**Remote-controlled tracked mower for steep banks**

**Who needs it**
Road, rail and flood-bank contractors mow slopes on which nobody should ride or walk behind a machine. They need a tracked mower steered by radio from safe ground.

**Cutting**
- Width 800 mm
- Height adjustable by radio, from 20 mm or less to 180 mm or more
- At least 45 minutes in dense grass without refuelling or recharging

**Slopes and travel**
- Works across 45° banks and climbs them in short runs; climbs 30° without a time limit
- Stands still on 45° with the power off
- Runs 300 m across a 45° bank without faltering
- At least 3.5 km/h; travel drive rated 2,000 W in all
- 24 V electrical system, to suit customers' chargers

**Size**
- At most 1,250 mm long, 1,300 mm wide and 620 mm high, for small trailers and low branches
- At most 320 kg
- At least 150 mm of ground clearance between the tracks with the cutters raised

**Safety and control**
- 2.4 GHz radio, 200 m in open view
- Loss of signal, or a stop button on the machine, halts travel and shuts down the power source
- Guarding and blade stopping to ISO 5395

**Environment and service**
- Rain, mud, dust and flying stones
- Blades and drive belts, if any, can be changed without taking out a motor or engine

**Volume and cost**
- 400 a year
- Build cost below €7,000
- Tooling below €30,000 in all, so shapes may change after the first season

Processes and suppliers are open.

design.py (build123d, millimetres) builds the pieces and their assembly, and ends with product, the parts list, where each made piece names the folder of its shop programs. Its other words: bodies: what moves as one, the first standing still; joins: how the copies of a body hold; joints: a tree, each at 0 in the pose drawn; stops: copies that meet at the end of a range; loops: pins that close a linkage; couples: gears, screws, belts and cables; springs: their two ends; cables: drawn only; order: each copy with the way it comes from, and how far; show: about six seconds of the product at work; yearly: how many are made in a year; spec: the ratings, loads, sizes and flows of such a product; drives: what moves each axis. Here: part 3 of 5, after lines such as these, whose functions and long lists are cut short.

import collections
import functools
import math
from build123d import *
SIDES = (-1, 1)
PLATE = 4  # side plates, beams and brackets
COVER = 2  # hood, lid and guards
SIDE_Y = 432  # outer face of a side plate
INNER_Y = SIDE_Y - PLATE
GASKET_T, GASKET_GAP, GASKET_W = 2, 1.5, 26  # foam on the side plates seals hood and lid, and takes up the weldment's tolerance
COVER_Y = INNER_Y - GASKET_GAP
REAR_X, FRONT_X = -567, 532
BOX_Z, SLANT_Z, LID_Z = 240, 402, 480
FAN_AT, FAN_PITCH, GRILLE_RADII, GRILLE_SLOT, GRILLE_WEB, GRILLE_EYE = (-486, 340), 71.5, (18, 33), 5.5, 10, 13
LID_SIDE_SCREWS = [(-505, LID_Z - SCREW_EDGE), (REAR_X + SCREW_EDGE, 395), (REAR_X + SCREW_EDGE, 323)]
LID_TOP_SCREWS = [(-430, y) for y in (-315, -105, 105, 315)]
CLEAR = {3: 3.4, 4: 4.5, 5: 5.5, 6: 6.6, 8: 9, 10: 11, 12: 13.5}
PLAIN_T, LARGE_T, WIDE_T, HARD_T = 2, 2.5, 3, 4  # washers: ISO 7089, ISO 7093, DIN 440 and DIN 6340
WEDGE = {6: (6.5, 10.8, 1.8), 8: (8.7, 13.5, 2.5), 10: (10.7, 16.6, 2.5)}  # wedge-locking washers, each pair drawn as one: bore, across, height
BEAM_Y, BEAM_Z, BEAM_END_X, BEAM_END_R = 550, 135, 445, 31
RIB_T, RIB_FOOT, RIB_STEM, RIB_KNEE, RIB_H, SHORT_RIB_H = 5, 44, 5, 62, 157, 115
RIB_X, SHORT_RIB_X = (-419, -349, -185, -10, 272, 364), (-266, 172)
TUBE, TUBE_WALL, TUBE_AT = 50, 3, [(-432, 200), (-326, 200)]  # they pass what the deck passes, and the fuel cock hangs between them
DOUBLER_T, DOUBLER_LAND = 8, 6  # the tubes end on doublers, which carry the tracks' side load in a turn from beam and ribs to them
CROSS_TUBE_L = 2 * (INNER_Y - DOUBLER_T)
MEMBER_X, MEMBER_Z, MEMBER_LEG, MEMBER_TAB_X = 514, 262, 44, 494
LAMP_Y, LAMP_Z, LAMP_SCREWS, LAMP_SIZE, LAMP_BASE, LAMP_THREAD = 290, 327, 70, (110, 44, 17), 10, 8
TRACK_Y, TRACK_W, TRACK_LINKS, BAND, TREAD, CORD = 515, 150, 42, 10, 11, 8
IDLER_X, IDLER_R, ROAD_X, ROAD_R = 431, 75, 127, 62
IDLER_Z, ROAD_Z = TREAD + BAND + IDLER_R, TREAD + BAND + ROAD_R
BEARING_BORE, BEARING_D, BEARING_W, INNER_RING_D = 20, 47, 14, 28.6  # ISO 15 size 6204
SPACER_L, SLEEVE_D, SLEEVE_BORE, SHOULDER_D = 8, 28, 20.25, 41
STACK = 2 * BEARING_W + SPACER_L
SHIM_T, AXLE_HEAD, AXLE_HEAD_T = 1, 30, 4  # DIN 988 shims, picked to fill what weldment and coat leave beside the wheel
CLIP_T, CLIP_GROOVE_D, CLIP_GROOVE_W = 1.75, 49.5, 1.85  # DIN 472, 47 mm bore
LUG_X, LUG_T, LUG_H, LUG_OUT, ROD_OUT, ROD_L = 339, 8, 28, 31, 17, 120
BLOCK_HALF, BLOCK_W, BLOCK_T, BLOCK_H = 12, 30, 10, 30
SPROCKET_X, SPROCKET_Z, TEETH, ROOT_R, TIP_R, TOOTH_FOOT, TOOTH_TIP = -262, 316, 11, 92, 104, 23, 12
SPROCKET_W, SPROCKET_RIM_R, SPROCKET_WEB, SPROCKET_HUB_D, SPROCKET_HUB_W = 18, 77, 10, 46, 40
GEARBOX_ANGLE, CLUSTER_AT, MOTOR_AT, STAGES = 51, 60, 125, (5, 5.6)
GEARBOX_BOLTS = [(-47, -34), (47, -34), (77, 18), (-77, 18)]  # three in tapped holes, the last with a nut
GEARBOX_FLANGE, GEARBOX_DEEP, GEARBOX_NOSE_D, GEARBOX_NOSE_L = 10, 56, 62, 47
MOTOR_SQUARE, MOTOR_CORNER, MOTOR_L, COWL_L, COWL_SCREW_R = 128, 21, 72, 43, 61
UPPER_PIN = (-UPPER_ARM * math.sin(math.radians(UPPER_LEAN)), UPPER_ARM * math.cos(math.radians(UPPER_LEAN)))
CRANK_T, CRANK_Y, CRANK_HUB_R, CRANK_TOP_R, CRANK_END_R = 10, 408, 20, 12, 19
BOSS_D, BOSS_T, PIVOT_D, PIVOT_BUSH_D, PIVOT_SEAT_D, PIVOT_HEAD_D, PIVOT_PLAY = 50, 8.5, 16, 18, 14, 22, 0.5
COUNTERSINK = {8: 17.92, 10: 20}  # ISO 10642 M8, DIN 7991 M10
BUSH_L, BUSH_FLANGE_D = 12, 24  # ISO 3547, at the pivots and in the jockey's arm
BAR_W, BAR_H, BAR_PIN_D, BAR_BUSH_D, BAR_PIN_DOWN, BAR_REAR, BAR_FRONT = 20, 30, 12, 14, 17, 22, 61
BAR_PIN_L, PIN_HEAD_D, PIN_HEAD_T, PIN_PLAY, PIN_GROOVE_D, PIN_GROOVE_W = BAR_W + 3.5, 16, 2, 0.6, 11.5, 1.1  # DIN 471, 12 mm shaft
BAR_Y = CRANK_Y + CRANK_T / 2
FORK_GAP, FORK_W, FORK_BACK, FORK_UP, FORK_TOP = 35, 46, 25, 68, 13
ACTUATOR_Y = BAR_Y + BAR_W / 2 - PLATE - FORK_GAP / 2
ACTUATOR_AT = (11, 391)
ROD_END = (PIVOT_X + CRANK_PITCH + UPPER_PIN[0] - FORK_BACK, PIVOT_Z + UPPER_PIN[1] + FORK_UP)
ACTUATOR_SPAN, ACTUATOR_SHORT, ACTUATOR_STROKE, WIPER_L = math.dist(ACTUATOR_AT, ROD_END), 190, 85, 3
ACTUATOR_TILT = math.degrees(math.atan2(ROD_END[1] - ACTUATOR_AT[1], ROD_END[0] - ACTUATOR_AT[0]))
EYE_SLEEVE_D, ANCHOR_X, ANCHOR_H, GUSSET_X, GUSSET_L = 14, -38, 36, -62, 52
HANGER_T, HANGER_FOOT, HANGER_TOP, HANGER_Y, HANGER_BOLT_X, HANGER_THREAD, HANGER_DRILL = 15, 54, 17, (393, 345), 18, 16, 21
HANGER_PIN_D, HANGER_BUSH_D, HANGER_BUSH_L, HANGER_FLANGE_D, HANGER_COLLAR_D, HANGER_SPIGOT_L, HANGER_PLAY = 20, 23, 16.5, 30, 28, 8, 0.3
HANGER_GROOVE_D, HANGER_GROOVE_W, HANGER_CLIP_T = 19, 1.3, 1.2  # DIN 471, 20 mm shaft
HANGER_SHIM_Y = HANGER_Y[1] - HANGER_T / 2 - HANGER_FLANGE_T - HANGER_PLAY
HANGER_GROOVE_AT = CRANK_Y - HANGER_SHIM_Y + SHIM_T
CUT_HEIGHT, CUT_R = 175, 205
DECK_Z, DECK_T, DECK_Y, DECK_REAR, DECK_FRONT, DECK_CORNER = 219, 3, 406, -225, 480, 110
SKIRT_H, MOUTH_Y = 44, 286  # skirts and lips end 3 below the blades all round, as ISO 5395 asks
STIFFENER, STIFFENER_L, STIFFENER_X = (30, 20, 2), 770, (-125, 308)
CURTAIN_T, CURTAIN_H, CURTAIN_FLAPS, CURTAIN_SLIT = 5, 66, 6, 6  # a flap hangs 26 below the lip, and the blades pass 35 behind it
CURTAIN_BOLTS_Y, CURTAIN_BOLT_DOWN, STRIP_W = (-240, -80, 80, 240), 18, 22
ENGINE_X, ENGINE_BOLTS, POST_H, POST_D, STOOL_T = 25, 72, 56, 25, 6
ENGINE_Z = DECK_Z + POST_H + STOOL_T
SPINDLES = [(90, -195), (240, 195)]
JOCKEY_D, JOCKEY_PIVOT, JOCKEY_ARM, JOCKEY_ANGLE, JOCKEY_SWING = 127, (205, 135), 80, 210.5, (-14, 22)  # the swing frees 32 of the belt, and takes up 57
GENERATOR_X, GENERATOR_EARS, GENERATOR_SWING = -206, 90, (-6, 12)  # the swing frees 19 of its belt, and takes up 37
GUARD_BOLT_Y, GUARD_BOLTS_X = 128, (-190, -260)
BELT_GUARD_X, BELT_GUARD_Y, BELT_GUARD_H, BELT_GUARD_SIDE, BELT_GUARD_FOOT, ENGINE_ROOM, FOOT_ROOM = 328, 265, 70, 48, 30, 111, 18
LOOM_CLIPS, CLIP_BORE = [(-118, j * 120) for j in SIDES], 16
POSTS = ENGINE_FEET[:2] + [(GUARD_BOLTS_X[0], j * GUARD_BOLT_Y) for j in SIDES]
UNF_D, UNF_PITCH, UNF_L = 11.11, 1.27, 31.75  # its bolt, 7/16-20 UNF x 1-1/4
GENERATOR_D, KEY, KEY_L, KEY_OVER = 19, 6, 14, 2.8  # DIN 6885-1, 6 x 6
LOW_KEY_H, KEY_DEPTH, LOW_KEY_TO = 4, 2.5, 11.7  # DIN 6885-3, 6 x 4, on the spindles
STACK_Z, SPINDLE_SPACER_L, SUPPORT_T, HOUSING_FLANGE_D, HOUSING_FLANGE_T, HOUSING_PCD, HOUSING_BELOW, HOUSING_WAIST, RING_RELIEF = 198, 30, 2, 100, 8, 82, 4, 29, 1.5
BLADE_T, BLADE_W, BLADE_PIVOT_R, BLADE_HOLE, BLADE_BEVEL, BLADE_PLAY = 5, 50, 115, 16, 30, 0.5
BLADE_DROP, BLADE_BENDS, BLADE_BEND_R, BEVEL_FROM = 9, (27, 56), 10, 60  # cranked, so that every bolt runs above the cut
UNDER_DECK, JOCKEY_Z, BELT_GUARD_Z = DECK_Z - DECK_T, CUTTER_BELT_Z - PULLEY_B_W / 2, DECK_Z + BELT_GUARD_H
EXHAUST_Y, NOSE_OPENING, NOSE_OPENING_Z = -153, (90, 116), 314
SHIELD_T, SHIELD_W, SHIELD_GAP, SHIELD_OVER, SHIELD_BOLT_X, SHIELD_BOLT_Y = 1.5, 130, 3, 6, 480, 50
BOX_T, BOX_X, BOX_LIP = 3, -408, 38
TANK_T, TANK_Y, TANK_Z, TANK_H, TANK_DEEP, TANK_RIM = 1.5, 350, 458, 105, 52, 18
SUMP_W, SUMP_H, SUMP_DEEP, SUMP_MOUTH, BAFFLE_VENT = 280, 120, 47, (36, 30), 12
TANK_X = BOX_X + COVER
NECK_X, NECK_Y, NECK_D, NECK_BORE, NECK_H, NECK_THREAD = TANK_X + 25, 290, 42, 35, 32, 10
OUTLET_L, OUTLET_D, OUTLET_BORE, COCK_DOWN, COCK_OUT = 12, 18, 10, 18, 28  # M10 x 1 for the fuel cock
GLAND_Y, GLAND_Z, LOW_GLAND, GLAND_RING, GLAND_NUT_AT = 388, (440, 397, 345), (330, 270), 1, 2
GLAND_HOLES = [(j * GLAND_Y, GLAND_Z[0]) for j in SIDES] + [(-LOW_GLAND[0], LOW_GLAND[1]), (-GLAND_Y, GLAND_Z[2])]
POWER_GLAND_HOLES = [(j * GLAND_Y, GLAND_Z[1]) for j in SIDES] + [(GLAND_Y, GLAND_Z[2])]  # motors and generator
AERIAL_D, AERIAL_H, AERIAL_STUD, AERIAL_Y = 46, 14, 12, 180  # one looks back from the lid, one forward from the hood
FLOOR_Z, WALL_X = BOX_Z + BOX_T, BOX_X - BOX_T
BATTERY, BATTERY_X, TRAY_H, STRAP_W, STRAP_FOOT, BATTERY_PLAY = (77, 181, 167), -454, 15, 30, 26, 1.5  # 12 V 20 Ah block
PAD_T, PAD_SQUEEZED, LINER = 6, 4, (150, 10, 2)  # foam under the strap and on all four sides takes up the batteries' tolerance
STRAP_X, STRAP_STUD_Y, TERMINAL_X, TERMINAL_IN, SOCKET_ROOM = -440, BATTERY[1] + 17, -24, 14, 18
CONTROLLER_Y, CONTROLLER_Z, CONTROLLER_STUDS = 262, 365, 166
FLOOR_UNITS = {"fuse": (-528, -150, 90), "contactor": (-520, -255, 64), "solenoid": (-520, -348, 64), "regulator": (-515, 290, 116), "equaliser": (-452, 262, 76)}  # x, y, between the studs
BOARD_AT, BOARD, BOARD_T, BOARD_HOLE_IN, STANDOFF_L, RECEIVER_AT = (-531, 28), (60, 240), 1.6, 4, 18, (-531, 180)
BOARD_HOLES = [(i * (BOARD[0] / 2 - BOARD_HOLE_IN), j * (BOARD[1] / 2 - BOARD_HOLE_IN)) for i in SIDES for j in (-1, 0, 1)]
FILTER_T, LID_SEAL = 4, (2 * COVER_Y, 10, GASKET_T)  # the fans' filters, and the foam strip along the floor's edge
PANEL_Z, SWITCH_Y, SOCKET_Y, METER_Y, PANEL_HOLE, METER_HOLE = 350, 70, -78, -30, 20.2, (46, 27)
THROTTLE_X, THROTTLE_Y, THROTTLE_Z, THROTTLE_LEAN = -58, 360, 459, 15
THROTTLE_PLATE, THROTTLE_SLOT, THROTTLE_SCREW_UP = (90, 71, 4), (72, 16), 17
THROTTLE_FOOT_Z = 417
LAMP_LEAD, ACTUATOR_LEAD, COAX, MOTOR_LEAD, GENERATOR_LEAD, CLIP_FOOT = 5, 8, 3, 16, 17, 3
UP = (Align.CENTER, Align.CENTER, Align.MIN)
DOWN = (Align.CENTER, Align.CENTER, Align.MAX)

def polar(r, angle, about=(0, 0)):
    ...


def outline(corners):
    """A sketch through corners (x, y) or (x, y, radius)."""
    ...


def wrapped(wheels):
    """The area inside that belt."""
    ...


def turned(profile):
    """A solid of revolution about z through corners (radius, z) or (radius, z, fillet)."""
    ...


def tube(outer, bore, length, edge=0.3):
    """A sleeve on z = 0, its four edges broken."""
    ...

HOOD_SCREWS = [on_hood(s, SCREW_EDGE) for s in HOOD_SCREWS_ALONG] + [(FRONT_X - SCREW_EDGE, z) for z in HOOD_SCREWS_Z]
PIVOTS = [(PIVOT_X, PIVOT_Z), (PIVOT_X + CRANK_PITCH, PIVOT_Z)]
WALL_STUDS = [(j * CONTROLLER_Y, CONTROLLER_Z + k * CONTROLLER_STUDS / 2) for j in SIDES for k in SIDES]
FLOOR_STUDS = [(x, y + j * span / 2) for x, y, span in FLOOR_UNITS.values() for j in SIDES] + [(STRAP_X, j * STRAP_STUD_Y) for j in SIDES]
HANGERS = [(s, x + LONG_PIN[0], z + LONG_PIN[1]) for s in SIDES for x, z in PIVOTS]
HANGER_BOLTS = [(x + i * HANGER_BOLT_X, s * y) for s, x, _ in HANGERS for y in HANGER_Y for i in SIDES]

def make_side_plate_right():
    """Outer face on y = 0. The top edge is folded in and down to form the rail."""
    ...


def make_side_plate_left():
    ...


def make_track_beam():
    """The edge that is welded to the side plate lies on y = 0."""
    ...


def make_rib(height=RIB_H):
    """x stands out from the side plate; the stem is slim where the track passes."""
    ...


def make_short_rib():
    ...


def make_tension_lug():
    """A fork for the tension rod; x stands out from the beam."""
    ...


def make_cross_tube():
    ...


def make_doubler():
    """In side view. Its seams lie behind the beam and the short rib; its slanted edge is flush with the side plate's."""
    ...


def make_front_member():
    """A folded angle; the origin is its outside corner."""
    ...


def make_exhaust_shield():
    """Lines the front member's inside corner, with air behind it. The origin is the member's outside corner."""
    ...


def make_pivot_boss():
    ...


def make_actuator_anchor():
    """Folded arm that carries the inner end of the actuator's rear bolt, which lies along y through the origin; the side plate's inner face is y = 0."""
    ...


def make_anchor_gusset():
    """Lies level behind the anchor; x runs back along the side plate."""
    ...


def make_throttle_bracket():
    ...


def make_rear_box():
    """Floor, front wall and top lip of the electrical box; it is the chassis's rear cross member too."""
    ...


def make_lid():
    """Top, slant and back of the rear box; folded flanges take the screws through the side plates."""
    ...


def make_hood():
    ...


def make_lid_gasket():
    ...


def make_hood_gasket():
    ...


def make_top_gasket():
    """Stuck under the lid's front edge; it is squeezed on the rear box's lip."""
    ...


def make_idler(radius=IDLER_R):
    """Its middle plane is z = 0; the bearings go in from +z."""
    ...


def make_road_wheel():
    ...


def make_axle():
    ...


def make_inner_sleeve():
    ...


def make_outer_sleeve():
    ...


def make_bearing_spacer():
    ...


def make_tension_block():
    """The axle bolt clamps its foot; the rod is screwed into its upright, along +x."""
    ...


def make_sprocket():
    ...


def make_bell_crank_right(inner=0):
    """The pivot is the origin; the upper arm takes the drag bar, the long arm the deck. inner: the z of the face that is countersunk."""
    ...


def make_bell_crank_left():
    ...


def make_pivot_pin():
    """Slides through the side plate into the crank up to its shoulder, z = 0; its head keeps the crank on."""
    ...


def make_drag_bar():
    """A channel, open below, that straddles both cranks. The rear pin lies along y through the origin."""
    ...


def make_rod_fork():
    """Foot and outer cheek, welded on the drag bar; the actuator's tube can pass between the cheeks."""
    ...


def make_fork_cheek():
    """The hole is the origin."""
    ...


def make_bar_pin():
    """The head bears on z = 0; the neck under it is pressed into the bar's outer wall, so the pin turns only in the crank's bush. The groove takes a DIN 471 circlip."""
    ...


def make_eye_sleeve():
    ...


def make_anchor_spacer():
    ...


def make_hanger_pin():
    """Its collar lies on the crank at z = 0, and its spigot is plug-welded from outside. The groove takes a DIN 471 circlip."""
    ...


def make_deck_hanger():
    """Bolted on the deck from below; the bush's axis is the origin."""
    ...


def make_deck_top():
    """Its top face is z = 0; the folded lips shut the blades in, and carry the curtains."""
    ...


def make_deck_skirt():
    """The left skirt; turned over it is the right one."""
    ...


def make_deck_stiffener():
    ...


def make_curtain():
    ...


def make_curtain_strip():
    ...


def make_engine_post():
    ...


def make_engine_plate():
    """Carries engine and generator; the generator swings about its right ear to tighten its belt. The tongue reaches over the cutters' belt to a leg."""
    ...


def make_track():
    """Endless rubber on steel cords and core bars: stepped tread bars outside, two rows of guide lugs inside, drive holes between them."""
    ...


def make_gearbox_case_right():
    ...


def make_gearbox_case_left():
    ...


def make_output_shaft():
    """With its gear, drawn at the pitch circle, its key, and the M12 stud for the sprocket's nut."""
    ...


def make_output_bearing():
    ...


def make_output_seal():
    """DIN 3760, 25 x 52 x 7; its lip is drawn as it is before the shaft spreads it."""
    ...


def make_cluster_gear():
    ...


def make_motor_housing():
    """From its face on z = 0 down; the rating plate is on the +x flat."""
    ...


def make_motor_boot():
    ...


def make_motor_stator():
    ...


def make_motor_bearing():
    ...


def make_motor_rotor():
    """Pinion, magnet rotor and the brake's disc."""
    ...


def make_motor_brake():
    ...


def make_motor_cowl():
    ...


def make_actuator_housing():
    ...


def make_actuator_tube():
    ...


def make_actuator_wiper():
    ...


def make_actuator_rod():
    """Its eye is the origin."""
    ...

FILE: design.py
def make_fuel_keys():
    """One stands in the cap's lock; the spare one hangs from it on a ring."""
    with BuildPart() as keys:
        with BuildSketch(Plane.XZ):
            with Locations((0, 16)):
                Rectangle(7, 12)
            with Locations((-2, 29)):
                RectangleRounded(19, 17, 3)
            with Locations((-2, 33)):
                SlotOverall(9, 3, mode=Mode.SUBTRACT)
            with Locations((11, 27)):
                Circle(6)
                Circle(4.8, mode=Mode.SUBTRACT)
        extrude(amount=1.2, both=True)
        with BuildSketch(Plane((15, 0, 24), (0.45, 0, -0.89), (0.89, 0, 0.45)).rotated((0, -22, 0))):
            with Locations((8, 0)):
                RectangleRounded(17, 19, 3)
            with Locations((28, 0)):
                Rectangle(26, 7)
        extrude(amount=1, both=True)
    return keys.part


def make_throttle_housing():
    """The lever turns about y through the origin; the face on y = 0 lies on the bracket, and its pad stands in the bracket's slot."""
    with BuildPart() as housing:
        with BuildSketch(Plane.XZ):
            Circle(40)
            with Locations((0, -16)):
                Rectangle(90, 30, align=(Align.CENTER, Align.MAX), mode=Mode.SUBTRACT)
            with Locations((22, 22)):
                Rectangle(46, 10)
        extrude(amount=-26)
        with BuildSketch(Plane.XZ):
            RectangleRounded(THROTTLE_SLOT[0] - 0.6, THROTTLE_SLOT[1] - 0.6, 2)
        extrude(amount=5)
        with BuildSketch(Plane.XZ.offset(-10)):
            add(outline([(0, -7), polar(50, 128), (0, 60), polar(50, 52)]))
            Circle(10.1)
        extrude(amount=-6, mode=Mode.SUBTRACT)
        with Locations(Plane.XZ * Location((0, THROTTLE_SCREW_UP + 1))):
            Hole(3, 9)
    return housing.part


def make_throttle_lever():
    with BuildPart() as lever:
        with BuildSketch(Plane.XZ.offset(-10.2)):
            Circle(10)
            Rectangle(7, 60, align=(Align.CENTER, Align.MIN))
        extrude(amount=-5.6)
        with Locations((0, 13, 50)):
            Cone(5, 6.5, 30, align=UP)
        with Locations(Plane.XZ.offset(-13) * Location((0, 82))):
            Cylinder(6.5, 44)
    return lever.part


def make_lamp_body():
    with BuildPart() as body:
        with BuildSketch():
            RectangleRounded(*LAMP_SIZE[:2], 8)
        extrude(amount=LAMP_SIZE[2])
        with BuildSketch(Plane.XY.offset(LAMP_BASE)):
            Rectangle(LAMP_SIZE[0] + 2, LAMP_SIZE[1] - 8)
        extrude(amount=LAMP_SIZE[2], mode=Mode.SUBTRACT)
        with GridLocations(LAMP_SCREWS, 0, 2, 1):
            Cylinder(2.5, LAMP_THREAD, align=UP, mode=Mode.SUBTRACT)
        Cylinder(5, 6, align=DOWN)  # the socket for its lead
    return body.part


def make_lamp_lens():
    with BuildPart() as lens:
        with BuildSketch(Plane.XY.offset(LAMP_BASE)):
            RectangleRounded(LAMP_SIZE[0] - 2, LAMP_SIZE[1] - 8, 4)
        extrude(amount=LAMP_SIZE[2] - LAMP_BASE - 2)
        fillet(lens.edges().group_by(Axis.Z)[-1], 3)
    return lens.part


# ---- cooling fan
FAN_S = 80  # side of the square frame
FAN_T = 25  # depth of the frame
FAN_P = 71.5  # pitch of the four screw holes
FAN_HOLE = 4.3  # screw hole
FAN_FL = 4  # thickness of each of the two flanges
FAN_BORE = 76.4  # air duct's inner diameter
FAN_HUB = 35  # rotor hub's diameter
FAN_BLADES = 7  # blades
FAN_ARMS = 4  # struts that hold the motor
FAN_ARM = 3  # depth of the struts
FAN_WIRE = 1.4  # lead's outer diameter


def make_fan_frame():
    with BuildPart() as frame:
        with BuildSketch(Plane.XY, Plane.XY.offset(FAN_T - FAN_FL)):
            RectangleRounded(FAN_S, FAN_S, (FAN_S - FAN_P) * 0.42)
        extrude(amount=FAN_FL)
        with Locations((0, 0, FAN_T / 2)):
            Cylinder(FAN_S / 2 - 0.2, FAN_T)
            Cylinder(FAN_BORE / 2, FAN_T, mode=Mode.SUBTRACT)
        with Locations((0, 0, FAN_ARM / 2)):
            Cylinder(FAN_HUB / 2, FAN_ARM)  # motor's base, with the circuit board inside
        reach = (FAN_BORE + 1 - FAN_HUB) / 2 + 1
        for k in range(FAN_ARMS):
            with Locations(Location((0, 0, 0), (0, 0, 360 / FAN_ARMS * k - 90)) * Location((FAN_HUB / 2 - 1 + reach / 2, 0, FAN_ARM / 2))):
                Box(reach, 2 * FAN_WIRE + 1.4, FAN_ARM)
        with Locations(*[(x, y, FAN_T / 2) for x in (-FAN_P / 2, FAN_P / 2) for y in (-FAN_P / 2, FAN_P / 2)]):
            Cylinder(FAN_HOLE / 2, FAN_T, mode=Mode.SUBTRACT)
        with Locations((0, -FAN_HUB / 2 + 1 - FAN_S / 2, FAN_WIRE / 2)):
            Box(2 * FAN_WIRE + 0.1, FAN_S, FAN_WIRE + 0.1, mode=Mode.SUBTRACT)  # the leads' channel, out through the flange
    return frame.part


def make_fan_rotor():
    low, high = FAN_ARM + 0.4, FAN_T - 0.5
    tall, tip = high - low - 0.8, FAN_BORE / 2 - 0.012 * FAN_S - 0.1
    with BuildPart() as blade:
        for r, lean in ((FAN_HUB / 2 - 0.6, 48), (tip + 2, 28)):
            c, s = math.cos(math.radians(lean)), math.sin(math.radians(lean))
            half = tall / s / 2 * 0.94
            with BuildSketch(Plane((r, 0, (low + high) / 2), (0, c, s), (1, 0, 0))):
                with BuildLine():
                    ThreePointArc((-half, 0), (0, half * 0.14 + 0.5 + FAN_S / 150), (half, 0))
                    ThreePointArc((half, 0), (0, half * 0.14), (-half, 0))
                make_face()
        loft()
        with Locations((0, 0, (low + high) / 2)):
            Cylinder(tip, high - low, mode=Mode.INTERSECT)
    with BuildPart() as rotor:
        with Locations((0, 0, (low + high) / 2)):
            Cylinder(FAN_HUB / 2, high - low)
        fillet(rotor.edges().group_by(Axis.Z)[-1], FAN_HUB * 0.04)
        for k in range(FAN_BLADES):
            add(blade.part.rotate(Axis.Z, 360 / FAN_BLADES * k))
    return rotor.part


def make_fan_filter():
    """A foam pad in a thin frame."""
    with BuildPart() as pad:
        with BuildSketch():
            RectangleRounded(FAN_S, FAN_S, (FAN_S - FAN_P) * 0.42)
            with GridLocations(FAN_P, FAN_P, 2, 2):
                Circle(FAN_HOLE / 2, mode=Mode.SUBTRACT)
        extrude(amount=FILTER_T)
        Cylinder(FAN_BORE / 2, 2, mode=Mode.SUBTRACT)
    return pad.part


def make_fan_leads():
    start, end = -FAN_HUB / 2 + 0.9, -FAN_S / 2 - 12  # the first 12 mm of about 300
    with BuildPart() as leads:
        with Locations(*[Location((x, (start + end) / 2, FAN_WIRE / 2), (90, 0, 0)) for x in (-FAN_WIRE / 2, FAN_WIRE / 2)]):
            Cylinder(FAN_WIRE / 2 - 0.02, start - end)
    return leads.part


def make_battery():
    with BuildPart() as battery:
        Box(*BATTERY, align=UP)
        chamfer(battery.edges(), 2)
        with Locations(*[(TERMINAL_X, j * (BATTERY[1] / 2 - TERMINAL_IN), BATTERY[2]) for j in SIDES]):
            Cylinder(7, 6, align=UP)  # terminals
    return battery.part


def footed(span, wide):
    """The 2 mm foot of an electrical unit, with a hole at each end, along y."""
    with BuildPart() as foot:
        with BuildSketch():
            RectangleRounded(wide, span + 16, 4)
            with GridLocations(0, span, 1, 2):
                Circle(CLEAR[5] / 2, mode=Mode.SUBTRACT)
        extrude(amount=2)
    return foot.part

def finned(span, wide, high):
    with BuildPart() as unit:
        add(footed(span, wide))
        Box(wide, span - 18, high, align=UP)
        with Locations((0, 0, high)):
            with GridLocations(8, 0, wide // 8 - 1, 1):
                Box(4, span - 58, 16, mode=Mode.SUBTRACT)
            with GridLocations(0, span - 38, 1, 2):
                Box(wide - 14, 16, 8, align=UP)  # terminal blocks
    return unit.part


def make_motor_controller():
    return finned(CONTROLLER_STUDS, 84, 45)


def make_regulator():
    return finned(FLOOR_UNITS["regulator"][2], 80, 38)


def make_equaliser():
    span = FLOOR_UNITS["equaliser"][2]
    with BuildPart() as unit:
        add(footed(span, 44))
        Box(44, span - 18, 22, align=UP)
    return unit.part


def make_contactor():
    with BuildPart() as contactor:
        add(footed(FLOOR_UNITS["contactor"][2], 26))
        Cylinder(22, 45, align=UP)
        with Locations((0, 0, 45)):
            Box(48, 40, 14, align=UP)
            with GridLocations(30, 0, 2, 1):
                Cylinder(4, 30, align=UP)  # main studs
            with GridLocations(0, 26, 1, 2):
                Cylinder(2, 22, align=UP)  # coil studs
    return contactor.part


def make_fuse_box():
    span = FLOOR_UNITS["fuse"][2]
    with BuildPart() as box:
        add(footed(span, 60))
        Box(60, span - 18, 26, align=UP)
        with Locations((0, 0, 0), (-20, 0, 0)):
            with GridLocations(0, 50, 1, 2):
                Cylinder(4, 38, align=UP)  # studs of the main fuse and the starter's
        with Locations((20, 0, 0)):
            with GridLocations(0, 22, 1, 3):
                Box(8, 20, 38, align=UP)  # blade fuses: the first is fed from the starter's fuse, the others from the main one
    return box.part


def make_battery_pad():
    with BuildPart() as pad:
        Box(STRAP_W, 2 * BATTERY[1] - 20, PAD_T, align=DOWN)
    return pad.part


def make_foam_strip(size):
    """Stuck on at z = 0."""
    with BuildPart() as strip:
        Box(*size, align=UP)
    return strip.part


def make_cock_body():
    """Screwed up to z = 0; the hose leaves toward +y, under its clamping nut."""
    with BuildPart() as body:
        add(turned([(0, 9), (4.5, 9), (5, 8.5), (5, 0), (9, 0), (9, -COCK_DOWN - 12, 3), (0, -COCK_DOWN - 12)]))
        with Locations(Plane.XZ * Location((0, -COCK_DOWN))):
            Cylinder(6, COCK_OUT, align=DOWN)
            with Locations((0, 0, -COCK_OUT)):
                add(hexagon(17, 14))
        with Locations(Plane.YZ * Location((0, -COCK_DOWN))):
            Cylinder(8, 12, align=UP)
            Cylinder(5.05, 12, align=UP, mode=Mode.SUBTRACT)
    return body.part


def make_cock_lever():
    """Turns about x; it hangs down when open."""
    with BuildPart() as lever:
        with Locations(Plane.YZ.offset(0.1)):
            Cylinder(5, 12, align=UP)
        extrude(Plane.YZ.offset(12.1) * wrapped([(0, 0, 7), (0, -24, 4)]), 4)
    return lever.part


def make_cable_clip(d):
    """Stuck on z = 0; the lead runs along x."""
    with BuildPart() as clip:
        Box(19, 19, CLIP_FOOT - 1, align=UP)
        with Locations(Plane.YZ * Location((0, CLIP_FOOT + d / 2))):
            Cylinder(d / 2 + 1.5, 10)
            Cylinder(d / 2, 10, mode=Mode.SUBTRACT)
    return clip.part


CABLE_TIE_BUNDLE = CLIP_BORE  # diameter of the bundle that it is drawn round
CABLE_TIE_W = 7.6  # strap width
CABLE_TIE_T = 1.6  # strap thickness
CABLE_TIE_HEAD_L = 11.8  # head length, along the strap
CABLE_TIE_HEAD_W = 12.8  # width over all, across the head or its screw eye
CABLE_TIE_HEAD_H = 7.6  # head height, outward from the bundle
CABLE_TIE_HOLE = 6.4  # screw hole in the eye
CABLE_TIE_EYE_T = 2.2  # thickness of the eye
LOOM_Y = abs(LOOM_CLIPS[0][1]) + CABLE_TIE_BUNDLE / 2 + CABLE_TIE_HEAD_H + CABLE_TIE_HOLE
LOOM_Z = ENGINE_Z + (CABLE_TIE_BUNDLE + CABLE_TIE_T + CABLE_TIE_HEAD_L) / 2


def make_loom_tie():
    r = CABLE_TIE_BUNDLE / 2
    with BuildPart() as tie:
        with Locations((-r - CABLE_TIE_T / 2, 0, -r - CABLE_TIE_HEAD_H / 2)):
            Box(CABLE_TIE_HEAD_L, CABLE_TIE_HEAD_W, CABLE_TIE_HEAD_H)
            fillet(tie.edges().filter_by(Axis.Z), CABLE_TIE_HEAD_L / 5)
            fillet(tie.faces().sort_by(Axis.Z)[0].edges(), CABLE_TIE_T / 3)
            Box(CABLE_TIE_T * 2, CABLE_TIE_W + 0.6, CABLE_TIE_HEAD_H, mode=Mode.SUBTRACT)  # the slot for the tail
            Box(CABLE_TIE_T, CABLE_TIE_W, CABLE_TIE_HEAD_H)  # the tail, cut flush
        with BuildSketch(Plane.XZ):  # the strap leaves the head sideways and comes back down into it
            Circle(r + CABLE_TIE_T)
            with Locations((-(r + CABLE_TIE_T) / 2, -(r + CABLE_TIE_T) / 2)):
                Rectangle(r + CABLE_TIE_T, r + CABLE_TIE_T)
            Circle(r, mode=Mode.SUBTRACT)
            with Locations((-r / 2, -r / 2)):
                Rectangle(r, r, mode=Mode.SUBTRACT)
        extrude(amount=CABLE_TIE_W / 2, both=True)
        with BuildSketch(Plane((-r - CABLE_TIE_T / 2 - CABLE_TIE_HEAD_L / 2, 0, -r - CABLE_TIE_HEAD_H - CABLE_TIE_HOLE), (0, 1, 0), (1, 0, 0))):  # the screw eye
            Circle(CABLE_TIE_HOLE)
            with Locations((0, CABLE_TIE_HOLE / 2 + 0.5)):
                Rectangle(1.4 * CABLE_TIE_HOLE, CABLE_TIE_HOLE + 1)
            Circle(CABLE_TIE_HOLE / 2, mode=Mode.SUBTRACT)
        extrude(amount=CABLE_TIE_EYE_T)
    return tie.part


def make_aerial():
    """Seals on z = 0; its lead leaves through the stud."""
    return turned([(0, -AERIAL_STUD), (AERIAL_STUD / 2, -AERIAL_STUD), (AERIAL_STUD / 2, 0), (AERIAL_D / 2, 0), (AERIAL_D / 2 - 2, AERIAL_H, 5), (0, AERIAL_H)])


def make_receiver():
    with BuildPart() as receiver:
        Box(35, 47, 15, align=UP)
        fillet(receiver.edges().filter_by(Axis.Z), 3)
    return receiver.part


def make_stop_body():
    with BuildPart() as body:
        Cylinder(14.5, 5, align=UP)
        Cylinder(11, 40, align=DOWN)
        with Locations((0, 0, 5)):
            Hole(9.1, 12)
    return body.part


def make_stop_head():
    return turned([(0, -3), (9, -3), (9, 9), (14.5, 9), (14.5, 15, 2), (0, 15)])


def make_panel_nut(d):
    with BuildPart() as nut:
        with BuildSketch():
            RegularPolygon(d / 2 + 3, 6, major_radius=False)
            Circle(d / 2, mode=Mode.SUBTRACT)
        extrude(amount=4)
    return nut.part


def make_main_switch():
    with BuildPart() as switch:
        Cylinder(11.5, 2, align=UP)
        Cylinder(10, 22, align=DOWN)
        extrude(Plane.YZ * outline([(-7, 2), (7, 2), (7, 6), (0, 3.5), (-7, 3)]), 6, both=True)
    return switch.part


def make_charge_socket():
    """Its two live contacts are sunk in the insulator."""
    with BuildPart() as socket:
        add(turned([(0, -16), (10, -16), (10, 0), (12, 0), (12, 2.5), (10, 2.5), (10, 8), (0, 8)]))
        with Locations((-5.5, 0, 8), (5.5, 0, 8)):
            Hole(1.3, 12)
    return socket.part


def make_socket_cap():
    """Stretched over the socket's mouth."""
    return turned([(0, 8), (9.4, 8), (9.4, 2.5), (12.5, 2.5), (12.5, 11, 1.5), (0, 11)])


def make_voltmeter():
    """Two barbs snap behind the panel."""
    wide, high = METER_HOLE
    with BuildPart() as meter:
        Box(wide + 3, high + 3, 2, align=UP)
        Box(wide - 0.3, high - 0.3, 20, align=DOWN)
        extrude(Plane.XZ * outline([(-wide / 2 - 0.5, -COVER), (1 - wide / 2, -12), (wide / 2 - 1, -12), (wide / 2 + 0.5, -COVER)]), 4, both=True)
        with Locations((0, 0, 2)):
            Box(wide - 8, high - 9, 1, mode=Mode.SUBTRACT)
    return meter.part


# ================================================================ standard parts
HEXAGON = {4: (7, 2.8, 3.2), 5: (8, 3.5, 4.7), 6: (10, 4, 5.2), 8: (13, 5.3, 6.8), 10: (16, 6.4, 8.4), 12: (18, 7.5, 10.8)}  # across flats, head, nut
ROUND_HEAD = {"button": {5: (9.5, 2.75, 3), 6: (10.5, 3.3, 4), 8: (14, 4.4, 5), 10: (17.5, 5.5, 6)}, "pan": {3: (5.6, 2.4, 2), 4: (8, 3.1, 2.5)}}  # diameter, height, drive
CLINCH, STANDOFF_D = {5: (6.4, 8.7, 2), 6: (8.7, 11, 4)}, 4.2  # shank, body, height


def hexagon(flats, high, bore=0):
    with BuildPart() as part:
        with BuildSketch():
            RegularPolygon(flats / 2, 6, major_radius=False)
        extrude(amount=high)
        Cone(flats / 2 + 1.7 * high, flats / 2 - 0.2, high, align=UP, mode=Mode.INTERSECT)
        if bore:
            Hole(bore / 2)
    return part.part


def make_rod(d, length):
    return turned([(0, 0), (0, -length), (d / 2 - 0.5, -length), (d / 2, 0.5 - length), (d / 2, 0)])


def make_bolt(d, length):
    with BuildPart() as bolt:
        add([hexagon(*HEXAGON[d][:2]), make_rod(d, length)])
    return bolt.part


def socket_screw(d, length, head, high, key):
    with BuildPart() as screw:
        add([head, make_rod(d, length)])
        with BuildSketch(Plane.XY.offset(high)):
            RegularPolygon(key / 2, 6, major_radius=False)
        extrude(amount=-0.6 * high, mode=Mode.SUBTRACT)
    return screw.part


def make_round_screw(d, length, kind="button"):
    across, high, key = ROUND_HEAD[kind][d]
    return socket_screw(d, length, turned([(0, 0), (across / 2, 0), (across / 2, 0.2 * high), (0.36 * across, high, 0.28 * across), (0, high)]), high, key)


def make_cap_screw(d, length):
    return socket_screw(d, length, turned([(0, 0), (0.8 * d, 0), (0.8 * d, d, 0.1 * d), (0, d)]), d, 0.8 * d)


def make_sunk_screw(d, length):
    """The top of its head is z = 0."""
    r = COUNTERSINK[d] / 2
    with BuildPart() as screw:
        add([turned([(0, 0), (r, 0), (0, -r)]), make_rod(d, length)])
        with BuildSketch():
            RegularPolygon(0.3 * d, 6, major_radius=False)
        extrude(amount=-0.4 * d, mode=Mode.SUBTRACT)
    return screw.part


def make_crankshaft_bolt():
    with BuildPart() as bolt:
        add([hexagon(15.9, 7.1), make_rod(UNF_D, UNF_L)])
    return bolt.part


def make_blade_bolt():
    shoulder = BLADE_T + BLADE_PLAY
    with BuildPart() as bolt:
        add([hexagon(24, 5), make_rod(12, shoulder + 20)])
        Cylinder(BLADE_HOLE / 2, shoulder, align=DOWN)
    return bolt.part


def make_nut(d):
    return hexagon(HEXAGON[d][0], HEXAGON[d][2], d)


def make_lock_nut(d):
    flats, _, high = HEXAGON[d]
    with BuildPart() as nut:
        add(make_nut(d))
        Cylinder(flats / 2 - 0.5, max(high + 0.3 * d, 5), align=UP)
        Hole(d / 2)
    return nut.part


def make_flange_nut(d, flats, across):
    with BuildPart() as nut:
        add(hexagon(flats, d))
        add(turned([(0, 0), (across / 2, 0), (across / 2, 0.15 * d), (flats / 2 - 0.5, 0.3 * d), (0, 0.3 * d)]))
        Hole(d / 2)
    return nut.part


def make_weld_nut():
    return hexagon(14, 6.5, 8)


def make_clinch_nut(d):
    shank, body, high = CLINCH[d]
    return turned([(d / 2, -0.9), (shank / 2, -0.9), (shank / 2, 0), (body / 2, 0), (body / 2, high), (d / 2, high)])


def make_guard_post():
    with BuildPart() as post:
        with BuildSketch():
            RegularPolygon(HEXAGON[6][0] / 2, 6, major_radius=False)
        extrude(amount=BELT_GUARD_H)
        with Locations((0, 0, 0), (0, 0, BELT_GUARD_H)):
            Hole(3, 16)
    return post.part


def make_stud():
    return turned([(0, 0), (2.5, 0), (2.5, 14.5), (2, 15), (0, 15)])


def make_standoff():
    return tube(STANDOFF_D, 3, STANDOFF_L, 0)


def make_washer(bore, across, t):
    return tube(across, bore, t, 0)


def make_inner_ring():
    return tube(INNER_RING_D, BEARING_BORE, BEARING_W, 0)


def make_outer_ring():
    return tube(BEARING_D, INNER_RING_D + 0.6, BEARING_W, 0)


def make_bore_circlip():
    with BuildPart() as ring:
        with BuildSketch():
            Circle(CLIP_GROOVE_D / 2)
            with Locations((0, -0.9)):
                Circle(CLIP_GROOVE_D / 2 - 3.5, mode=Mode.SUBTRACT)
            with Locations((-6.2, -20.2), (6.2, -20.2)):
                Circle(3)
                Circle(1.25, mode=Mode.SUBTRACT)
            Rectangle(6, CLIP_GROOVE_D, align=(Align.CENTER, Align.MAX), mode=Mode.SUBTRACT)
        extrude(amount=CLIP_T)
    return ring.part


def make_shaft_circlip(groove, t):
    r = groove / 2
    with BuildPart() as ring:
        with BuildSketch():
            with Locations((0, 0.05 * r)):
                Circle(1.25 * r)
            with Locations((-0.55 * r, -1.15 * r), (0.55 * r, -1.15 * r)):
                Circle(0.3 * r)
                Circle(0.13 * r, mode=Mode.SUBTRACT)
            Circle(r, mode=Mode.SUBTRACT)
            Rectangle(0.45 * r, groove, align=(Align.CENTER, Align.MAX), mode=Mode.SUBTRACT)
        extrude(amount=t)
    return ring.part


def make_flanged_bush(bore, outer, length, flange):
    wall = (outer - bore) / 2
    return turned([(bore / 2, wall - length), (outer / 2, wall - length), (outer / 2, 0), (flange / 2, 0), (flange / 2, wall), (bore / 2, wall)])


def make_key():
    with BuildPart() as key:
        with BuildSketch():
            SlotOverall(KEY_L, KEY)
        extrude(amount=LOW_KEY_H)
    return key.part


def gland_hexagon(s, z, h):
    with BuildPart() as flats:
        with Locations((0, 0, z)):
            Cylinder(0.578 * s, h, align=UP)
        chamfer(flats.faces().sort_by(Axis.Z)[-1].edges(), 0.05 * s)
        with BuildSketch(Plane.XY.offset(z)):
            RegularPolygon(s / 2, 6, major_radius=False)
        extrude(amount=h, mode=Mode.INTERSECT)
    return flats.part


def make_gland_body(g):
    r, top, end = g.d / 2, 0.66 * g.high, GLAND_RING - g.length
    with BuildPart() as body:
        add(gland_hexagon(g.flats, GLAND_RING, g.hexagon - GLAND_RING))
        with BuildSketch(Plane.XZ):  # entry thread below, neck for the dome nut above
            Polygon((0, end), (r - 0.7, end), (r, end + 0.7), (r, GLAND_RING + 0.5), (g.neck / 2, GLAND_RING + 0.5), (g.neck / 2, top), (0, top), align=None)
        revolve(axis=Axis.Z)
        with BuildSketch(Plane.XZ):  # cable bore, and the pocket of the seal
            Polygon((0, -g.length - 1), (g.cable / 2 + 0.4, -g.length - 1), (g.cable / 2 + 0.4, g.hexagon), (g.seal / 2, g.hexagon),
                    (g.seal / 2, top + 1), (0, top + 1), align=None)
        revolve(axis=Axis.Z, mode=Mode.SUBTRACT)
    return body.part


def make_gland_seal(g):
    with BuildPart() as seal:
        with BuildSketch(Plane.XZ):
            Polygon((g.cable / 2, g.hexagon), (g.seal / 2 - 0.05, g.hexagon), (g.seal / 2 - 0.05, 0.7 * g.high),
                    (g.cable / 2 + 0.6, 0.93 * g.high), (g.cable / 2, 0.93 * g.high), align=None)
        revolve(axis=Axis.Z)
        with BuildSketch():  # the sealing ring under the hexagon
            Circle(g.flats / 2)
            Circle(g.d / 2 + 0.1, mode=Mode.SUBTRACT)
        extrude(amount=GLAND_RING)
    return seal.part


def make_gland_dome(g):
    low, mouth = g.hexagon + 1, g.cable / 2 + 0.7
    with BuildPart() as nut:
        add(gland_hexagon(g.flats, low, 0.64 * g.high - low))
        with BuildSketch(Plane.XZ):  # the rounded dome
            with BuildLine():
                Polyline((0, low), (0.48 * g.flats, low), (0.48 * g.flats, 0.7 * g.high))
                RadiusArc((0.48 * g.flats, 0.7 * g.high), (mouth + 0.5, g.high), -0.42 * g.flats)
                Polyline((mouth + 0.5, g.high), (0, g.high), (0, low))
            make_face()
        revolve(axis=Axis.Z)
        with BuildSketch(Plane.XZ):  # thread, then the cone that squeezes the seal
            Polygon((0, low - 1), (g.neck / 2 + 0.05, low - 1), (g.neck / 2 + 0.05, 0.67 * g.high), (g.seal / 2, 0.7 * g.high + 0.1),
                    (mouth, 0.93 * g.high), (mouth, g.high + 1), (0, g.high + 1), align=None)
        revolve(axis=Axis.Z, mode=Mode.SUBTRACT)
    return nut.part


def make_gland_nut(g):
    with BuildPart() as nut:
        add(gland_hexagon(g.nut, GLAND_NUT_AT, g.nut_t), rotation=(180, 0, 0))
        Cylinder(g.d / 2 + 0.05, 4 * g.high, mode=Mode.SUBTRACT)
    return nut.part


# ================================================================ places
def facing(point, way, x_dir=None):
    return Plane(point, x_dir or ((0, 1, 0) if abs(way[0]) > 0.5 else (1, 0, 0)), way).location


def outward(side, x, y, z, turn=0):
    """At y from the middle on that side, with the piece's z pointing out and its x turned up by turn."""
    return facing((x, side * y, z), (0, side, 0), (math.cos(math.radians(turn)), 0, math.sin(math.radians(turn))))


def inward(side, x, y, z):
    return facing((x, side * y, z), (0, -side, 0))


def upright(side, x, y, z, t):
    """A flat piece in side view, between y and y + t from the middle."""
    return facing((x, -y if side < 0 else y + t, z), (0, -1, 0))


def hanging(x, y, z):
    return facing((x, y, z), (0, 0, -1))


def handed(side, x, y, z):
    """For a piece that is turned over about x to serve the left side."""
    return Location((x, side * y, z), (90 + 90 * side, 0, 0))


WHEELS = [(s, x, IDLER_Z if abs(x) == IDLER_X else ROAD_Z) for s in SIDES for x in (-IDLER_X, -ROAD_X, ROAD_X, IDLER_X)]
IDLERS = [w for w in WHEELS if abs(w[1]) == IDLER_X]
ROAD_WHEELS = [w for w in WHEELS if abs(w[1]) == ROAD_X]
STACKS, HOUSINGS = [inward(s, x, TRACK_Y + STACK / 2, z) for s, x, z in WHEELS], [Pos(x, y, STACK_Z) for x, y in SPINDLES]
BEARINGS = [at * Pos(0, 0, z) for places, spacer in ((STACKS, SPACER_L), (HOUSINGS, SPINDLE_SPACER_L)) for at in places for z in (0, BEARING_W + spacer)]
CRANKS = [(s, x, z) for s in SIDES for x, z in PIVOTS]
BAR_PINS = [(s, x + UPPER_PIN[0], z + UPPER_PIN[1]) for s, x, z in CRANKS]
GEARBOXES = [outward(s, SPROCKET_X, INNER_Y, SPROCKET_Z, GEARBOX_ANGLE) for s in SIDES]
MOTORS = [at * Pos(MOTOR_AT, 0, -GEARBOX_DEEP) for at in GEARBOXES]
BOOTS = [at * facing((MOTOR_SQUARE / 2, -s * 14, -22), (1, 0, 0)) for s, at in zip(SIDES, MOTORS)]
GEARBOX_SCREWS = [(s, SPROCKET_X + x, SPROCKET_Z + z) for s in SIDES for x, z in GEARBOX_BOLTS]
THROUGH_BOLTS = GEARBOX_SCREWS[3::4]
ACTUATORS = [Location((ACTUATOR_AT[0], s * ACTUATOR_Y, ACTUATOR_AT[1]), (0, -ACTUATOR_TILT, 0)) for s in SIDES]
EYES = [(s, *at) for s in SIDES for at in (ACTUATOR_AT, ROD_END)]
FORK_Y = ACTUATOR_Y + FORK_GAP / 2 + PLATE
ENGINE, GENERATOR = Pos(ENGINE_X, 0, ENGINE_Z), Pos(GENERATOR_X, 0, ENGINE_Z)
CUTTERS = [Pos(x, y, 0) for x, y in SPINDLES]
BLADES = [at * Rot(0, 0, turn) * Pos(BLADE_PIVOT_R, 0, CUT_HEIGHT + BLADE_DROP) for at in CUTTERS for turn in (0, 180)]
HOUSING_BOLTS = [polar(HOUSING_PCD / 2, 45 + 90 * k, at) for at in SPINDLES for k in range(4)]
SPRING_WAY, ARM_WAY = (*polar(1, JOCKEY_ANGLE + 90), 0), (*polar(1, JOCKEY_ANGLE), 0)
SHIELD_BOLTS = [(SHIELD_BOLT_X, EXHAUST_Y + j * SHIELD_BOLT_Y) for j in SIDES]
CURTAINS = [facing((x, 0, DECK_Z - CURTAIN_BOLT_DOWN), (i, 0, 0), (0, i, 0)) for i, x in ((-1, DECK_REAR), (1, DECK_FRONT))]
CURTAIN_BOLTS = [at * Pos(y, 0, 0) for at in CURTAINS for y in CURTAIN_BOLTS_Y]
GUARD_BOLTS = [(x, j * GUARD_BOLT_Y) for x in GUARD_BOLTS_X for j in SIDES]
COVER_SCREWS = [(s, x, z) for screws in (HOOD_SCREWS, LID_SIDE_SCREWS) for s in SIDES for x, z in screws]
TANK, THROTTLE = Pos(TANK_X, 0, TANK_Z), Pos(THROTTLE_X, THROTTLE_Y + THROTTLE_PLATE[2], THROTTLE_Z)
LAMPS = [facing((FRONT_X, s * LAMP_Y, LAMP_Z), (1, 0, 0)) for s in SIDES]
FANS = [facing((FAN_AT[0], y, FAN_AT[1]), (0, 1, 0), (-1, 0, 0)) for y in (FILTER_T - INNER_Y, INNER_Y - FILTER_T - FAN_T)]  # the left one blows in and the right one out, each through its filter
STUDS = [facing((BOX_X, y, z), (-1, 0, 0)) for y, z in WALL_STUDS] + [Pos(x, y, BOX_Z) for x, y in FLOOR_STUDS]
STANDOFFS = [Pos(BOARD_AT[0] + x, BOARD_AT[1] + y, BOX_Z) for x, y in BOARD_HOLES]
PANEL = {name: facing((REAR_X, y, PANEL_Z), (-1, 0, 0)) for name, y in (("switch", SWITCH_Y), ("socket", SOCKET_Y), ("meter", METER_Y))}
ON_FLOOR = {name: Pos(x, y, FLOOR_Z) for name, (x, y, _) in FLOOR_UNITS.items()}
SUMP, OUTLET = Pos(TANK_X, 0, TANK_Z - TANK_H), (NECK_X, 0, TANK_Z - TANK_H - SUMP_H - OUTLET_L)
LINERS = ([facing((BATTERY_X + i * (BATTERY[0] / 2 + BATTERY_PLAY), s * BATTERY[1] / 2, FLOOR_Z + TRAY_H - LINER[1] / 2), (-i, 0, 0)) for i in SIDES for s in SIDES]
          + [facing((STRAP_X, s * (BATTERY[1] + BATTERY_PLAY), FLOOR_Z + COVER + BATTERY[2] / 2), (0, -s, 0), (0, 0, 1)) for s in SIDES])
GLANDS, POWER_GLANDS, (AERIAL_GLAND,) = ([facing((BOX_X, y, z), (1, 0, 0)) for y, z in holes] for holes in (GLAND_HOLES, POWER_GLAND_HOLES, [LOW_GLAND]))
AERIALS = [facing((x, AERIAL_Y, PANEL_Z), (x, 0, 0)) for x in (REAR_X, FRONT_X)]


def copies(piece, places):
    return [place * piece for place in places]


if __name__ == "__main__":
    washer, large_washer, hard_washer, shim = (make_washer(*size) for size in ((10.5, 20, PLAIN_T), (10.5, 30, LARGE_T), (10.5, 28, HARD_T), (20.1, 28, SHIM_T)))
    bolt_20, bolt_25, bolt_30, bolt_60, bolt_80 = (make_bolt(10, length) for length in (20, 25, 30, 60, 80))
    bush, twin_clip = make_flanged_bush(PIVOT_D, PIVOT_BUSH_D, BUSH_L, BUSH_FLANGE_D), make_cable_clip(LAMP_LEAD + COAX)
    contactor, cover_screw, weld_nut, lock_nut = make_contactor(), make_round_screw(8, 16), make_weld_nut(), make_lock_nut(10)
    assembly = Compound(children=[
        Pos(0, -SIDE_Y, 0) * make_side_plate_right(),  # Side plate right-1
        Pos(0, SIDE_Y, 0) * make_side_plate_left(),  # Side plate left-1
        *copies(make_track_beam(), [Location((0, s * SIDE_Y, 0), (0, 0, 90 + 90 * s)) for s in SIDES]),  # Track beam
        *copies(make_rib(), [facing((x - s * RIB_T / 2, s * SIDE_Y, BEAM_Z), (s, 0, 0), (0, s, 0)) for s in SIDES for x in RIB_X]),  # Rib
        *copies(make_short_rib(), [facing((x - s * RIB_T / 2, s * SIDE_Y, BEAM_Z), (s, 0, 0), (0, s, 0)) for s in SIDES for x in SHORT_RIB_X]),  # Short rib
        *copies(make_tension_lug(), [facing((math.copysign(LUG_X, x), s * BEAM_Y, z), (s, 0, 0), (0, s, 0)) for s, x, z in IDLERS]),  # Tension lug
        *copies(make_doubler(), [upright(s, 0, CROSS_TUBE_L / 2, 0, DOUBLER_T) for s in SIDES]),  # Doubler
        *copies(make_cross_tube(), [Pos(x, 0, z) for x, z in TUBE_AT]),  # Cross tube
        Pos(MEMBER_X, 0, MEMBER_Z) * make_front_member(),  # Front member-1
        Pos(MEMBER_X, EXHAUST_Y, MEMBER_Z) * make_exhaust_shield(),  # Exhaust shield-1
        *copies(make_washer(6.4, 17, SHIELD_GAP), [hanging(x, y, MEMBER_Z - PLATE) for x, y in SHIELD_BOLTS]),  # Shield washer
        *copies(make_round_screw(6, 20), [hanging(x, y, MEMBER_Z - PLATE - SHIELD_GAP - SHIELD_T) for x, y in SHIELD_BOLTS]),  # Shield screw
        *copies(make_flange_nut(6, 10, 14.2), [Pos(x, y, MEMBER_Z) for x, y in SHIELD_BOLTS]),  # Shield nut
        Pos(0, 0, 0) * make_rear_box(),  # Rear box-1
        *copies(make_pivot_boss(), [inward(s, x, INNER_Y, z) for s, x, z in CRANKS]),  # Pivot boss
        *copies(make_actuator_anchor(), [handed(s, ACTUATOR_AT[0], INNER_Y, ACTUATOR_AT[1]) for s in SIDES]),  # Actuator anchor
        *copies(make_anchor_gusset(), [handed(s, ANCHOR_X, INNER_Y, ACTUATOR_AT[1]) * Rot(0, 180, 0) for s in SIDES]),  # Anchor gusset
        Pos(THROTTLE_X, THROTTLE_Y, THROTTLE_FOOT_Z) * make_throttle_bracket(),  # Throttle bracket-1
        Pos(0, 0, 0) * make_hood(),  # Hood-1
        Pos(0, 0, 0) * make_lid(),  # Lid-1
        *copies(make_hood_gasket(), [upright(s, 0, INNER_Y - GASKET_T, 0, GASKET_T) for s in SIDES]),  # Hood gasket
        *copies(make_lid_gasket(), [upright(s, 0, INNER_Y - GASKET_T, 0, GASKET_T) for s in SIDES]),  # Lid gasket
        facing((REAR_X + COVER, 0, BOX_Z + LID_SEAL[1] / 2), (1, 0, 0)) * make_foam_strip(LID_SEAL),  # Lid seal-1
        Pos(0, 0, LID_Z - COVER - GASKET_T) * make_top_gasket(),  # Top gasket-1
        *copies(cover_screw, [outward(s, x, SIDE_Y, z) for s, x, z in COVER_SCREWS] + [Pos(x, y, LID_Z) for x, y in LID_TOP_SCREWS]),  # Cover screw
        *copies(weld_nut, [inward(s, x, COVER_Y - COVER, z) for s, x, z in COVER_SCREWS] + [hanging(x, y, LID_Z - COVER - GASKET_GAP - BOX_T) for x, y in LID_TOP_SCREWS]),  # Weld nut

        *copies(make_track(), [facing((0, s * TRACK_Y, 0), (0, -1, 0)) for s in SIDES]),  # Track
        *copies(make_idler(), [inward(s, x, TRACK_Y, z) for s, x, z in IDLERS]),  # Idler
        *copies(make_road_wheel(), [inward(s, x, TRACK_Y, z) for s, x, z in ROAD_WHEELS]),  # Road wheel
        *copies(make_inner_ring(), BEARINGS),  # Bearing inner ring
        *copies(make_outer_ring(), BEARINGS),  # Bearing outer ring
        *copies(make_bearing_spacer(), [at * Pos(0, 0, BEARING_W) for at in STACKS]),  # Bearing spacer
        *copies(make_bore_circlip(), [at * Pos(0, 0, STACK) for at in STACKS]),  # Bore circlip
        *copies(make_axle(), [outward(s, x, INNER_Y, z) for s, x, z in WHEELS]),  # Axle
        *copies(make_inner_sleeve(), [inward(s, x, TRACK_Y - STACK / 2, z) for s, x, z in WHEELS]),  # Inner sleeve
        *copies(make_outer_sleeve(), [outward(s, x, TRACK_Y + STACK / 2, z) for s, x, z in WHEELS]),  # Outer sleeve
        *copies(shim, [inward(s, x, BEAM_Y - PLATE, z) for s, x, z in WHEELS]),  # Axle shim
        *copies(hard_washer, [outward(s, x, BEAM_Y, z) for s, x, z in ROAD_WHEELS]),  # Outer axle washer
        *copies(bolt_20, [outward(s, x, BEAM_Y + HARD_T, z, 30) for s, x, z in ROAD_WHEELS]),  # Outer axle bolt
        *copies(make_tension_block(), [outward(s, x, BEAM_Y, z, 180 * (x > 0)) for s, x, z in IDLERS]),  # Tension block
        *copies(bolt_25, [outward(s, x, BEAM_Y + BLOCK_T, z, 30) for s, x, z in IDLERS]),  # Block screw
        *copies(make_rod(10, ROD_L), [facing((x - math.copysign(BLOCK_HALF, x), s * (BEAM_Y + ROD_OUT), z), (x, 0, 0)) for s, x, z in IDLERS]),  # Tension rod
        *copies(make_flange_nut(10, 15, 21.8), [facing((math.copysign(LUG_X, x) + i * LUG_T / 2, s * (BEAM_Y + ROD_OUT), z), (i, 0, 0)) for s, x, z in IDLERS for i in SIDES]),  # Tension nut

        GEARBOXES[0] * make_gearbox_case_right(),  # Gearbox case right-1
        GEARBOXES[1] * make_gearbox_case_left(),  # Gearbox case left-1
        *copies(make_output_shaft(), [outward(s, SPROCKET_X, INNER_Y, SPROCKET_Z, -90) for s in SIDES]),  # Output shaft
        *copies(make_output_bearing(), [at * Pos(0, 0, z) for at in GEARBOXES for z in (-7.8, GEARBOX_NOSE_L - 22)]),  # Output bearing
        *copies(make_output_seal(), [at * Pos(0, 0, GEARBOX_NOSE_L - 7) for at in GEARBOXES]),  # Output seal
        *copies(make_cluster_gear(), [at * Pos(CLUSTER_AT, 0, 0) for at in GEARBOXES]),  # Cluster gear
        *copies(make_motor_housing(), MOTORS),  # Motor housing
        *copies(make_motor_boot(), BOOTS),  # Motor boot
        *copies(make_motor_stator(), [at * Pos(0, 0, -10) for at in MOTORS]),  # Motor stator
        *copies(make_motor_bearing(), [at * Pos(0, 0, z) for at in MOTORS for z in (-8, -MOTOR_L)]),  # Motor bearing
        *copies(make_motor_rotor(), MOTORS),  # Motor rotor
        *copies(make_motor_brake(), [at * Pos(0, 0, -MOTOR_L) for at in MOTORS]),  # Motor brake

        *copies(make_motor_cowl(), [at * Pos(0, 0, -MOTOR_L) for at in MOTORS]),  # Motor cowl
        *copies(washer, [outward(s, x, SIDE_Y, z) for s, x, z in GEARBOX_SCREWS]),  # Gearbox washer
        *copies(bolt_20, [outward(s, x, SIDE_Y + PLAIN_T, z) for s, x, z in GEARBOX_SCREWS if (s, x, z) not in THROUGH_BOLTS]),  # Gearbox bolt
        *copies(bolt_30, [outward(s, x, SIDE_Y + PLAIN_T, z) for s, x, z in THROUGH_BOLTS]),  # Gearbox through bolt
        *copies(lock_nut, [inward(s, x, INNER_Y - GEARBOX_FLANGE, z) for s, x, z in THROUGH_BOLTS]),  # Gearbox nut
        *copies(make_sprocket(), [outward(s, SPROCKET_X, TRACK_Y, SPROCKET_Z, -90) for s in SIDES]),  # Sprocket
        *copies(make_washer(13, 30, 6), [outward(s, SPROCKET_X, TRACK_Y + SPROCKET_HUB_W / 2, SPROCKET_Z) for s in SIDES]),  # Sprocket washer
        *copies(make_lock_nut(12), [outward(s, SPROCKET_X, TRACK_Y + SPROCKET_HUB_W / 2 + 6, SPROCKET_Z) for s in SIDES]),  # Sprocket nut

        *copies(bush, [inward(s, x, INNER_Y - BOSS_T, z) for s, x, z in CRANKS]),  # Pivot bush
        *copies(make_bell_crank_right(), [upright(s, x, CRANK_Y, z, CRANK_T) for s, x, z in CRANKS[:2]]),  # Bell crank right
        *copies(make_bell_crank_left(), [upright(s, x, CRANK_Y, z, CRANK_T) for s, x, z in CRANKS[2:]]),  # Bell crank left
        *copies(make_pivot_pin(), [outward(s, x, CRANK_Y + CRANK_T, z) for s, x, z in CRANKS]),  # Pivot pin
        *copies(make_sunk_screw(8, 16), [inward(s, x, CRANK_Y, z) for s, x, z in CRANKS]),  # Pivot screw
        *copies(tube(BAR_BUSH_D, BAR_PIN_D, CRANK_T, 0), [outward(s, x, CRANK_Y, z) for s, x, z in BAR_PINS]),  # Bar bush
        *copies(make_drag_bar(), [Pos(x, s * BAR_Y, z) for s, x, z in BAR_PINS[::2]]),  # Drag bar
        *copies(make_rod_fork(), [Location((x - FORK_BACK, s * ACTUATOR_Y, z + BAR_PIN_DOWN), (0, 0, 90 - 90 * s)) for s, x, z in BAR_PINS[1::2]]),  # Rod fork
        *copies(make_fork_cheek(), [upright(s, x, ACTUATOR_Y - FORK_GAP / 2 - PLATE, z, PLATE) for s, x, z in EYES[1::2]]),  # Fork cheek
        *copies(make_bar_pin(), [outward(s, x, BAR_Y + BAR_W / 2, z) for s, x, z in BAR_PINS]),  # Bar pin
        *copies(make_shaft_circlip(PIN_GROOVE_D, 1), [inward(s, x, BAR_Y - BAR_W / 2 - PIN_PLAY - 0.05, z) for s, x, z in BAR_PINS]),  # Shaft circlip
        *copies(make_actuator_housing(), ACTUATORS),  # Actuator housing
        *copies(make_actuator_tube(), ACTUATORS),  # Actuator tube
        *copies(make_actuator_wiper(), ACTUATORS),  # Actuator wiper
        *copies(make_actuator_rod(), [at * Pos(ACTUATOR_SPAN, 0, 0) for at in ACTUATORS]),  # Actuator rod
        *copies(make_eye_sleeve(), [outward(s, x, ACTUATOR_Y - FORK_GAP / 2, z) for s, x, z in EYES]),  # Eye sleeve
        *copies(make_anchor_spacer(), [inward(s, x, INNER_Y, z) for s, x, z in EYES[::2]]),  # Anchor spacer
        *copies(washer, [outward(s, x, y, z) for (s, x, z), y in zip(EYES, (SIDE_Y, FORK_Y) * 2)]),  # Eye washer
        *copies(make_bolt(10, 70), [outward(s, x, SIDE_Y + PLAIN_T, z) for s, x, z in EYES[::2]]),  # Anchor bolt
        *copies(bolt_60, [outward(s, x, FORK_Y + PLAIN_T, z, 30) for s, x, z in EYES[1::2]]),  # Fork bolt
        *copies(lock_nut, [inward(s, x, ACTUATOR_Y - FORK_GAP / 2 - PLATE, z) for s, x, z in EYES]),  # Eye nut
        *copies(make_hanger_pin(), [inward(s, x, CRANK_Y, z) for s, x, z in HANGERS]),  # Hanger pin
        *copies(make_deck_hanger(), [upright(s, x, y - HANGER_T / 2, z, HANGER_T) for s, x, z in HANGERS for y in HANGER_Y]),  # Deck hanger
        *copies(make_flanged_bush(HANGER_PIN_D, HANGER_BUSH_D, HANGER_BUSH_L, HANGER_FLANGE_D), [at for s, x, z in HANGERS for at in (outward(s, x, HANGER_Y[0] + HANGER_T / 2, z), inward(s, x, HANGER_Y[1] - HANGER_T / 2, z))]),  # Hanger bush
        *copies(shim, [inward(s, x, HANGER_SHIM_Y, z) for s, x, z in HANGERS]),  # Hanger shim
        *copies(make_shaft_circlip(HANGER_GROOVE_D, HANGER_CLIP_T), [inward(s, x, CRANK_Y - HANGER_GROOVE_AT - 0.05, z) for s, x, z in HANGERS]),  # Hanger circlip
        *copies(make_washer(*WEDGE[8]), [hanging(x, y, UNDER_DECK) for x, y in HANGER_BOLTS]),  # Hanger washer
        *copies(make_cap_screw(8, 20), [hanging(x, y, UNDER_DECK - WEDGE[8][2]) for x, y in HANGER_BOLTS]),  # Hanger bolt

        Pos(0, 0, DECK_Z) * make_deck_top(),  # Deck top-1
        *copies(make_deck_skirt(), [Location((0, 0, UNDER_DECK - SKIRT_H / 2), (90 - 90 * s, 0, 0)) for s in SIDES]),  # Deck skirt
        *copies(make_deck_stiffener(), [Pos(STIFFENER_X[0], 0, UNDER_DECK - STIFFENER[1] / 2), Pos(STIFFENER_X[1], 0, DECK_Z + STIFFENER[1] / 2)]),  # Deck stiffener
        *copies(make_curtain(), CURTAINS),  # Curtain
        *copies(make_curtain_strip(), [at * Pos(0, 0, CURTAIN_T) for at in CURTAINS]),  # Curtain strip
        *copies(make_bolt(6, 20), [at * Pos(0, 0, CURTAIN_T + DECK_T) for at in CURTAIN_BOLTS]),  # Curtain bolt
        *copies(make_lock_nut(6), [at * hanging(0, 0, -DECK_T) for at in CURTAIN_BOLTS]),  # Curtain nut
        *copies(make_engine_post(), [Pos(x, y, DECK_Z) for x, y in POSTS]),  # Engine post
        Pos(0, 0, DECK_Z + POST_H) * make_engine_plate(),  # Engine plate-1
        *copies(bolt_80, [hanging(x, y, UNDER_DECK) for x, y in POSTS]),  # Post bolt
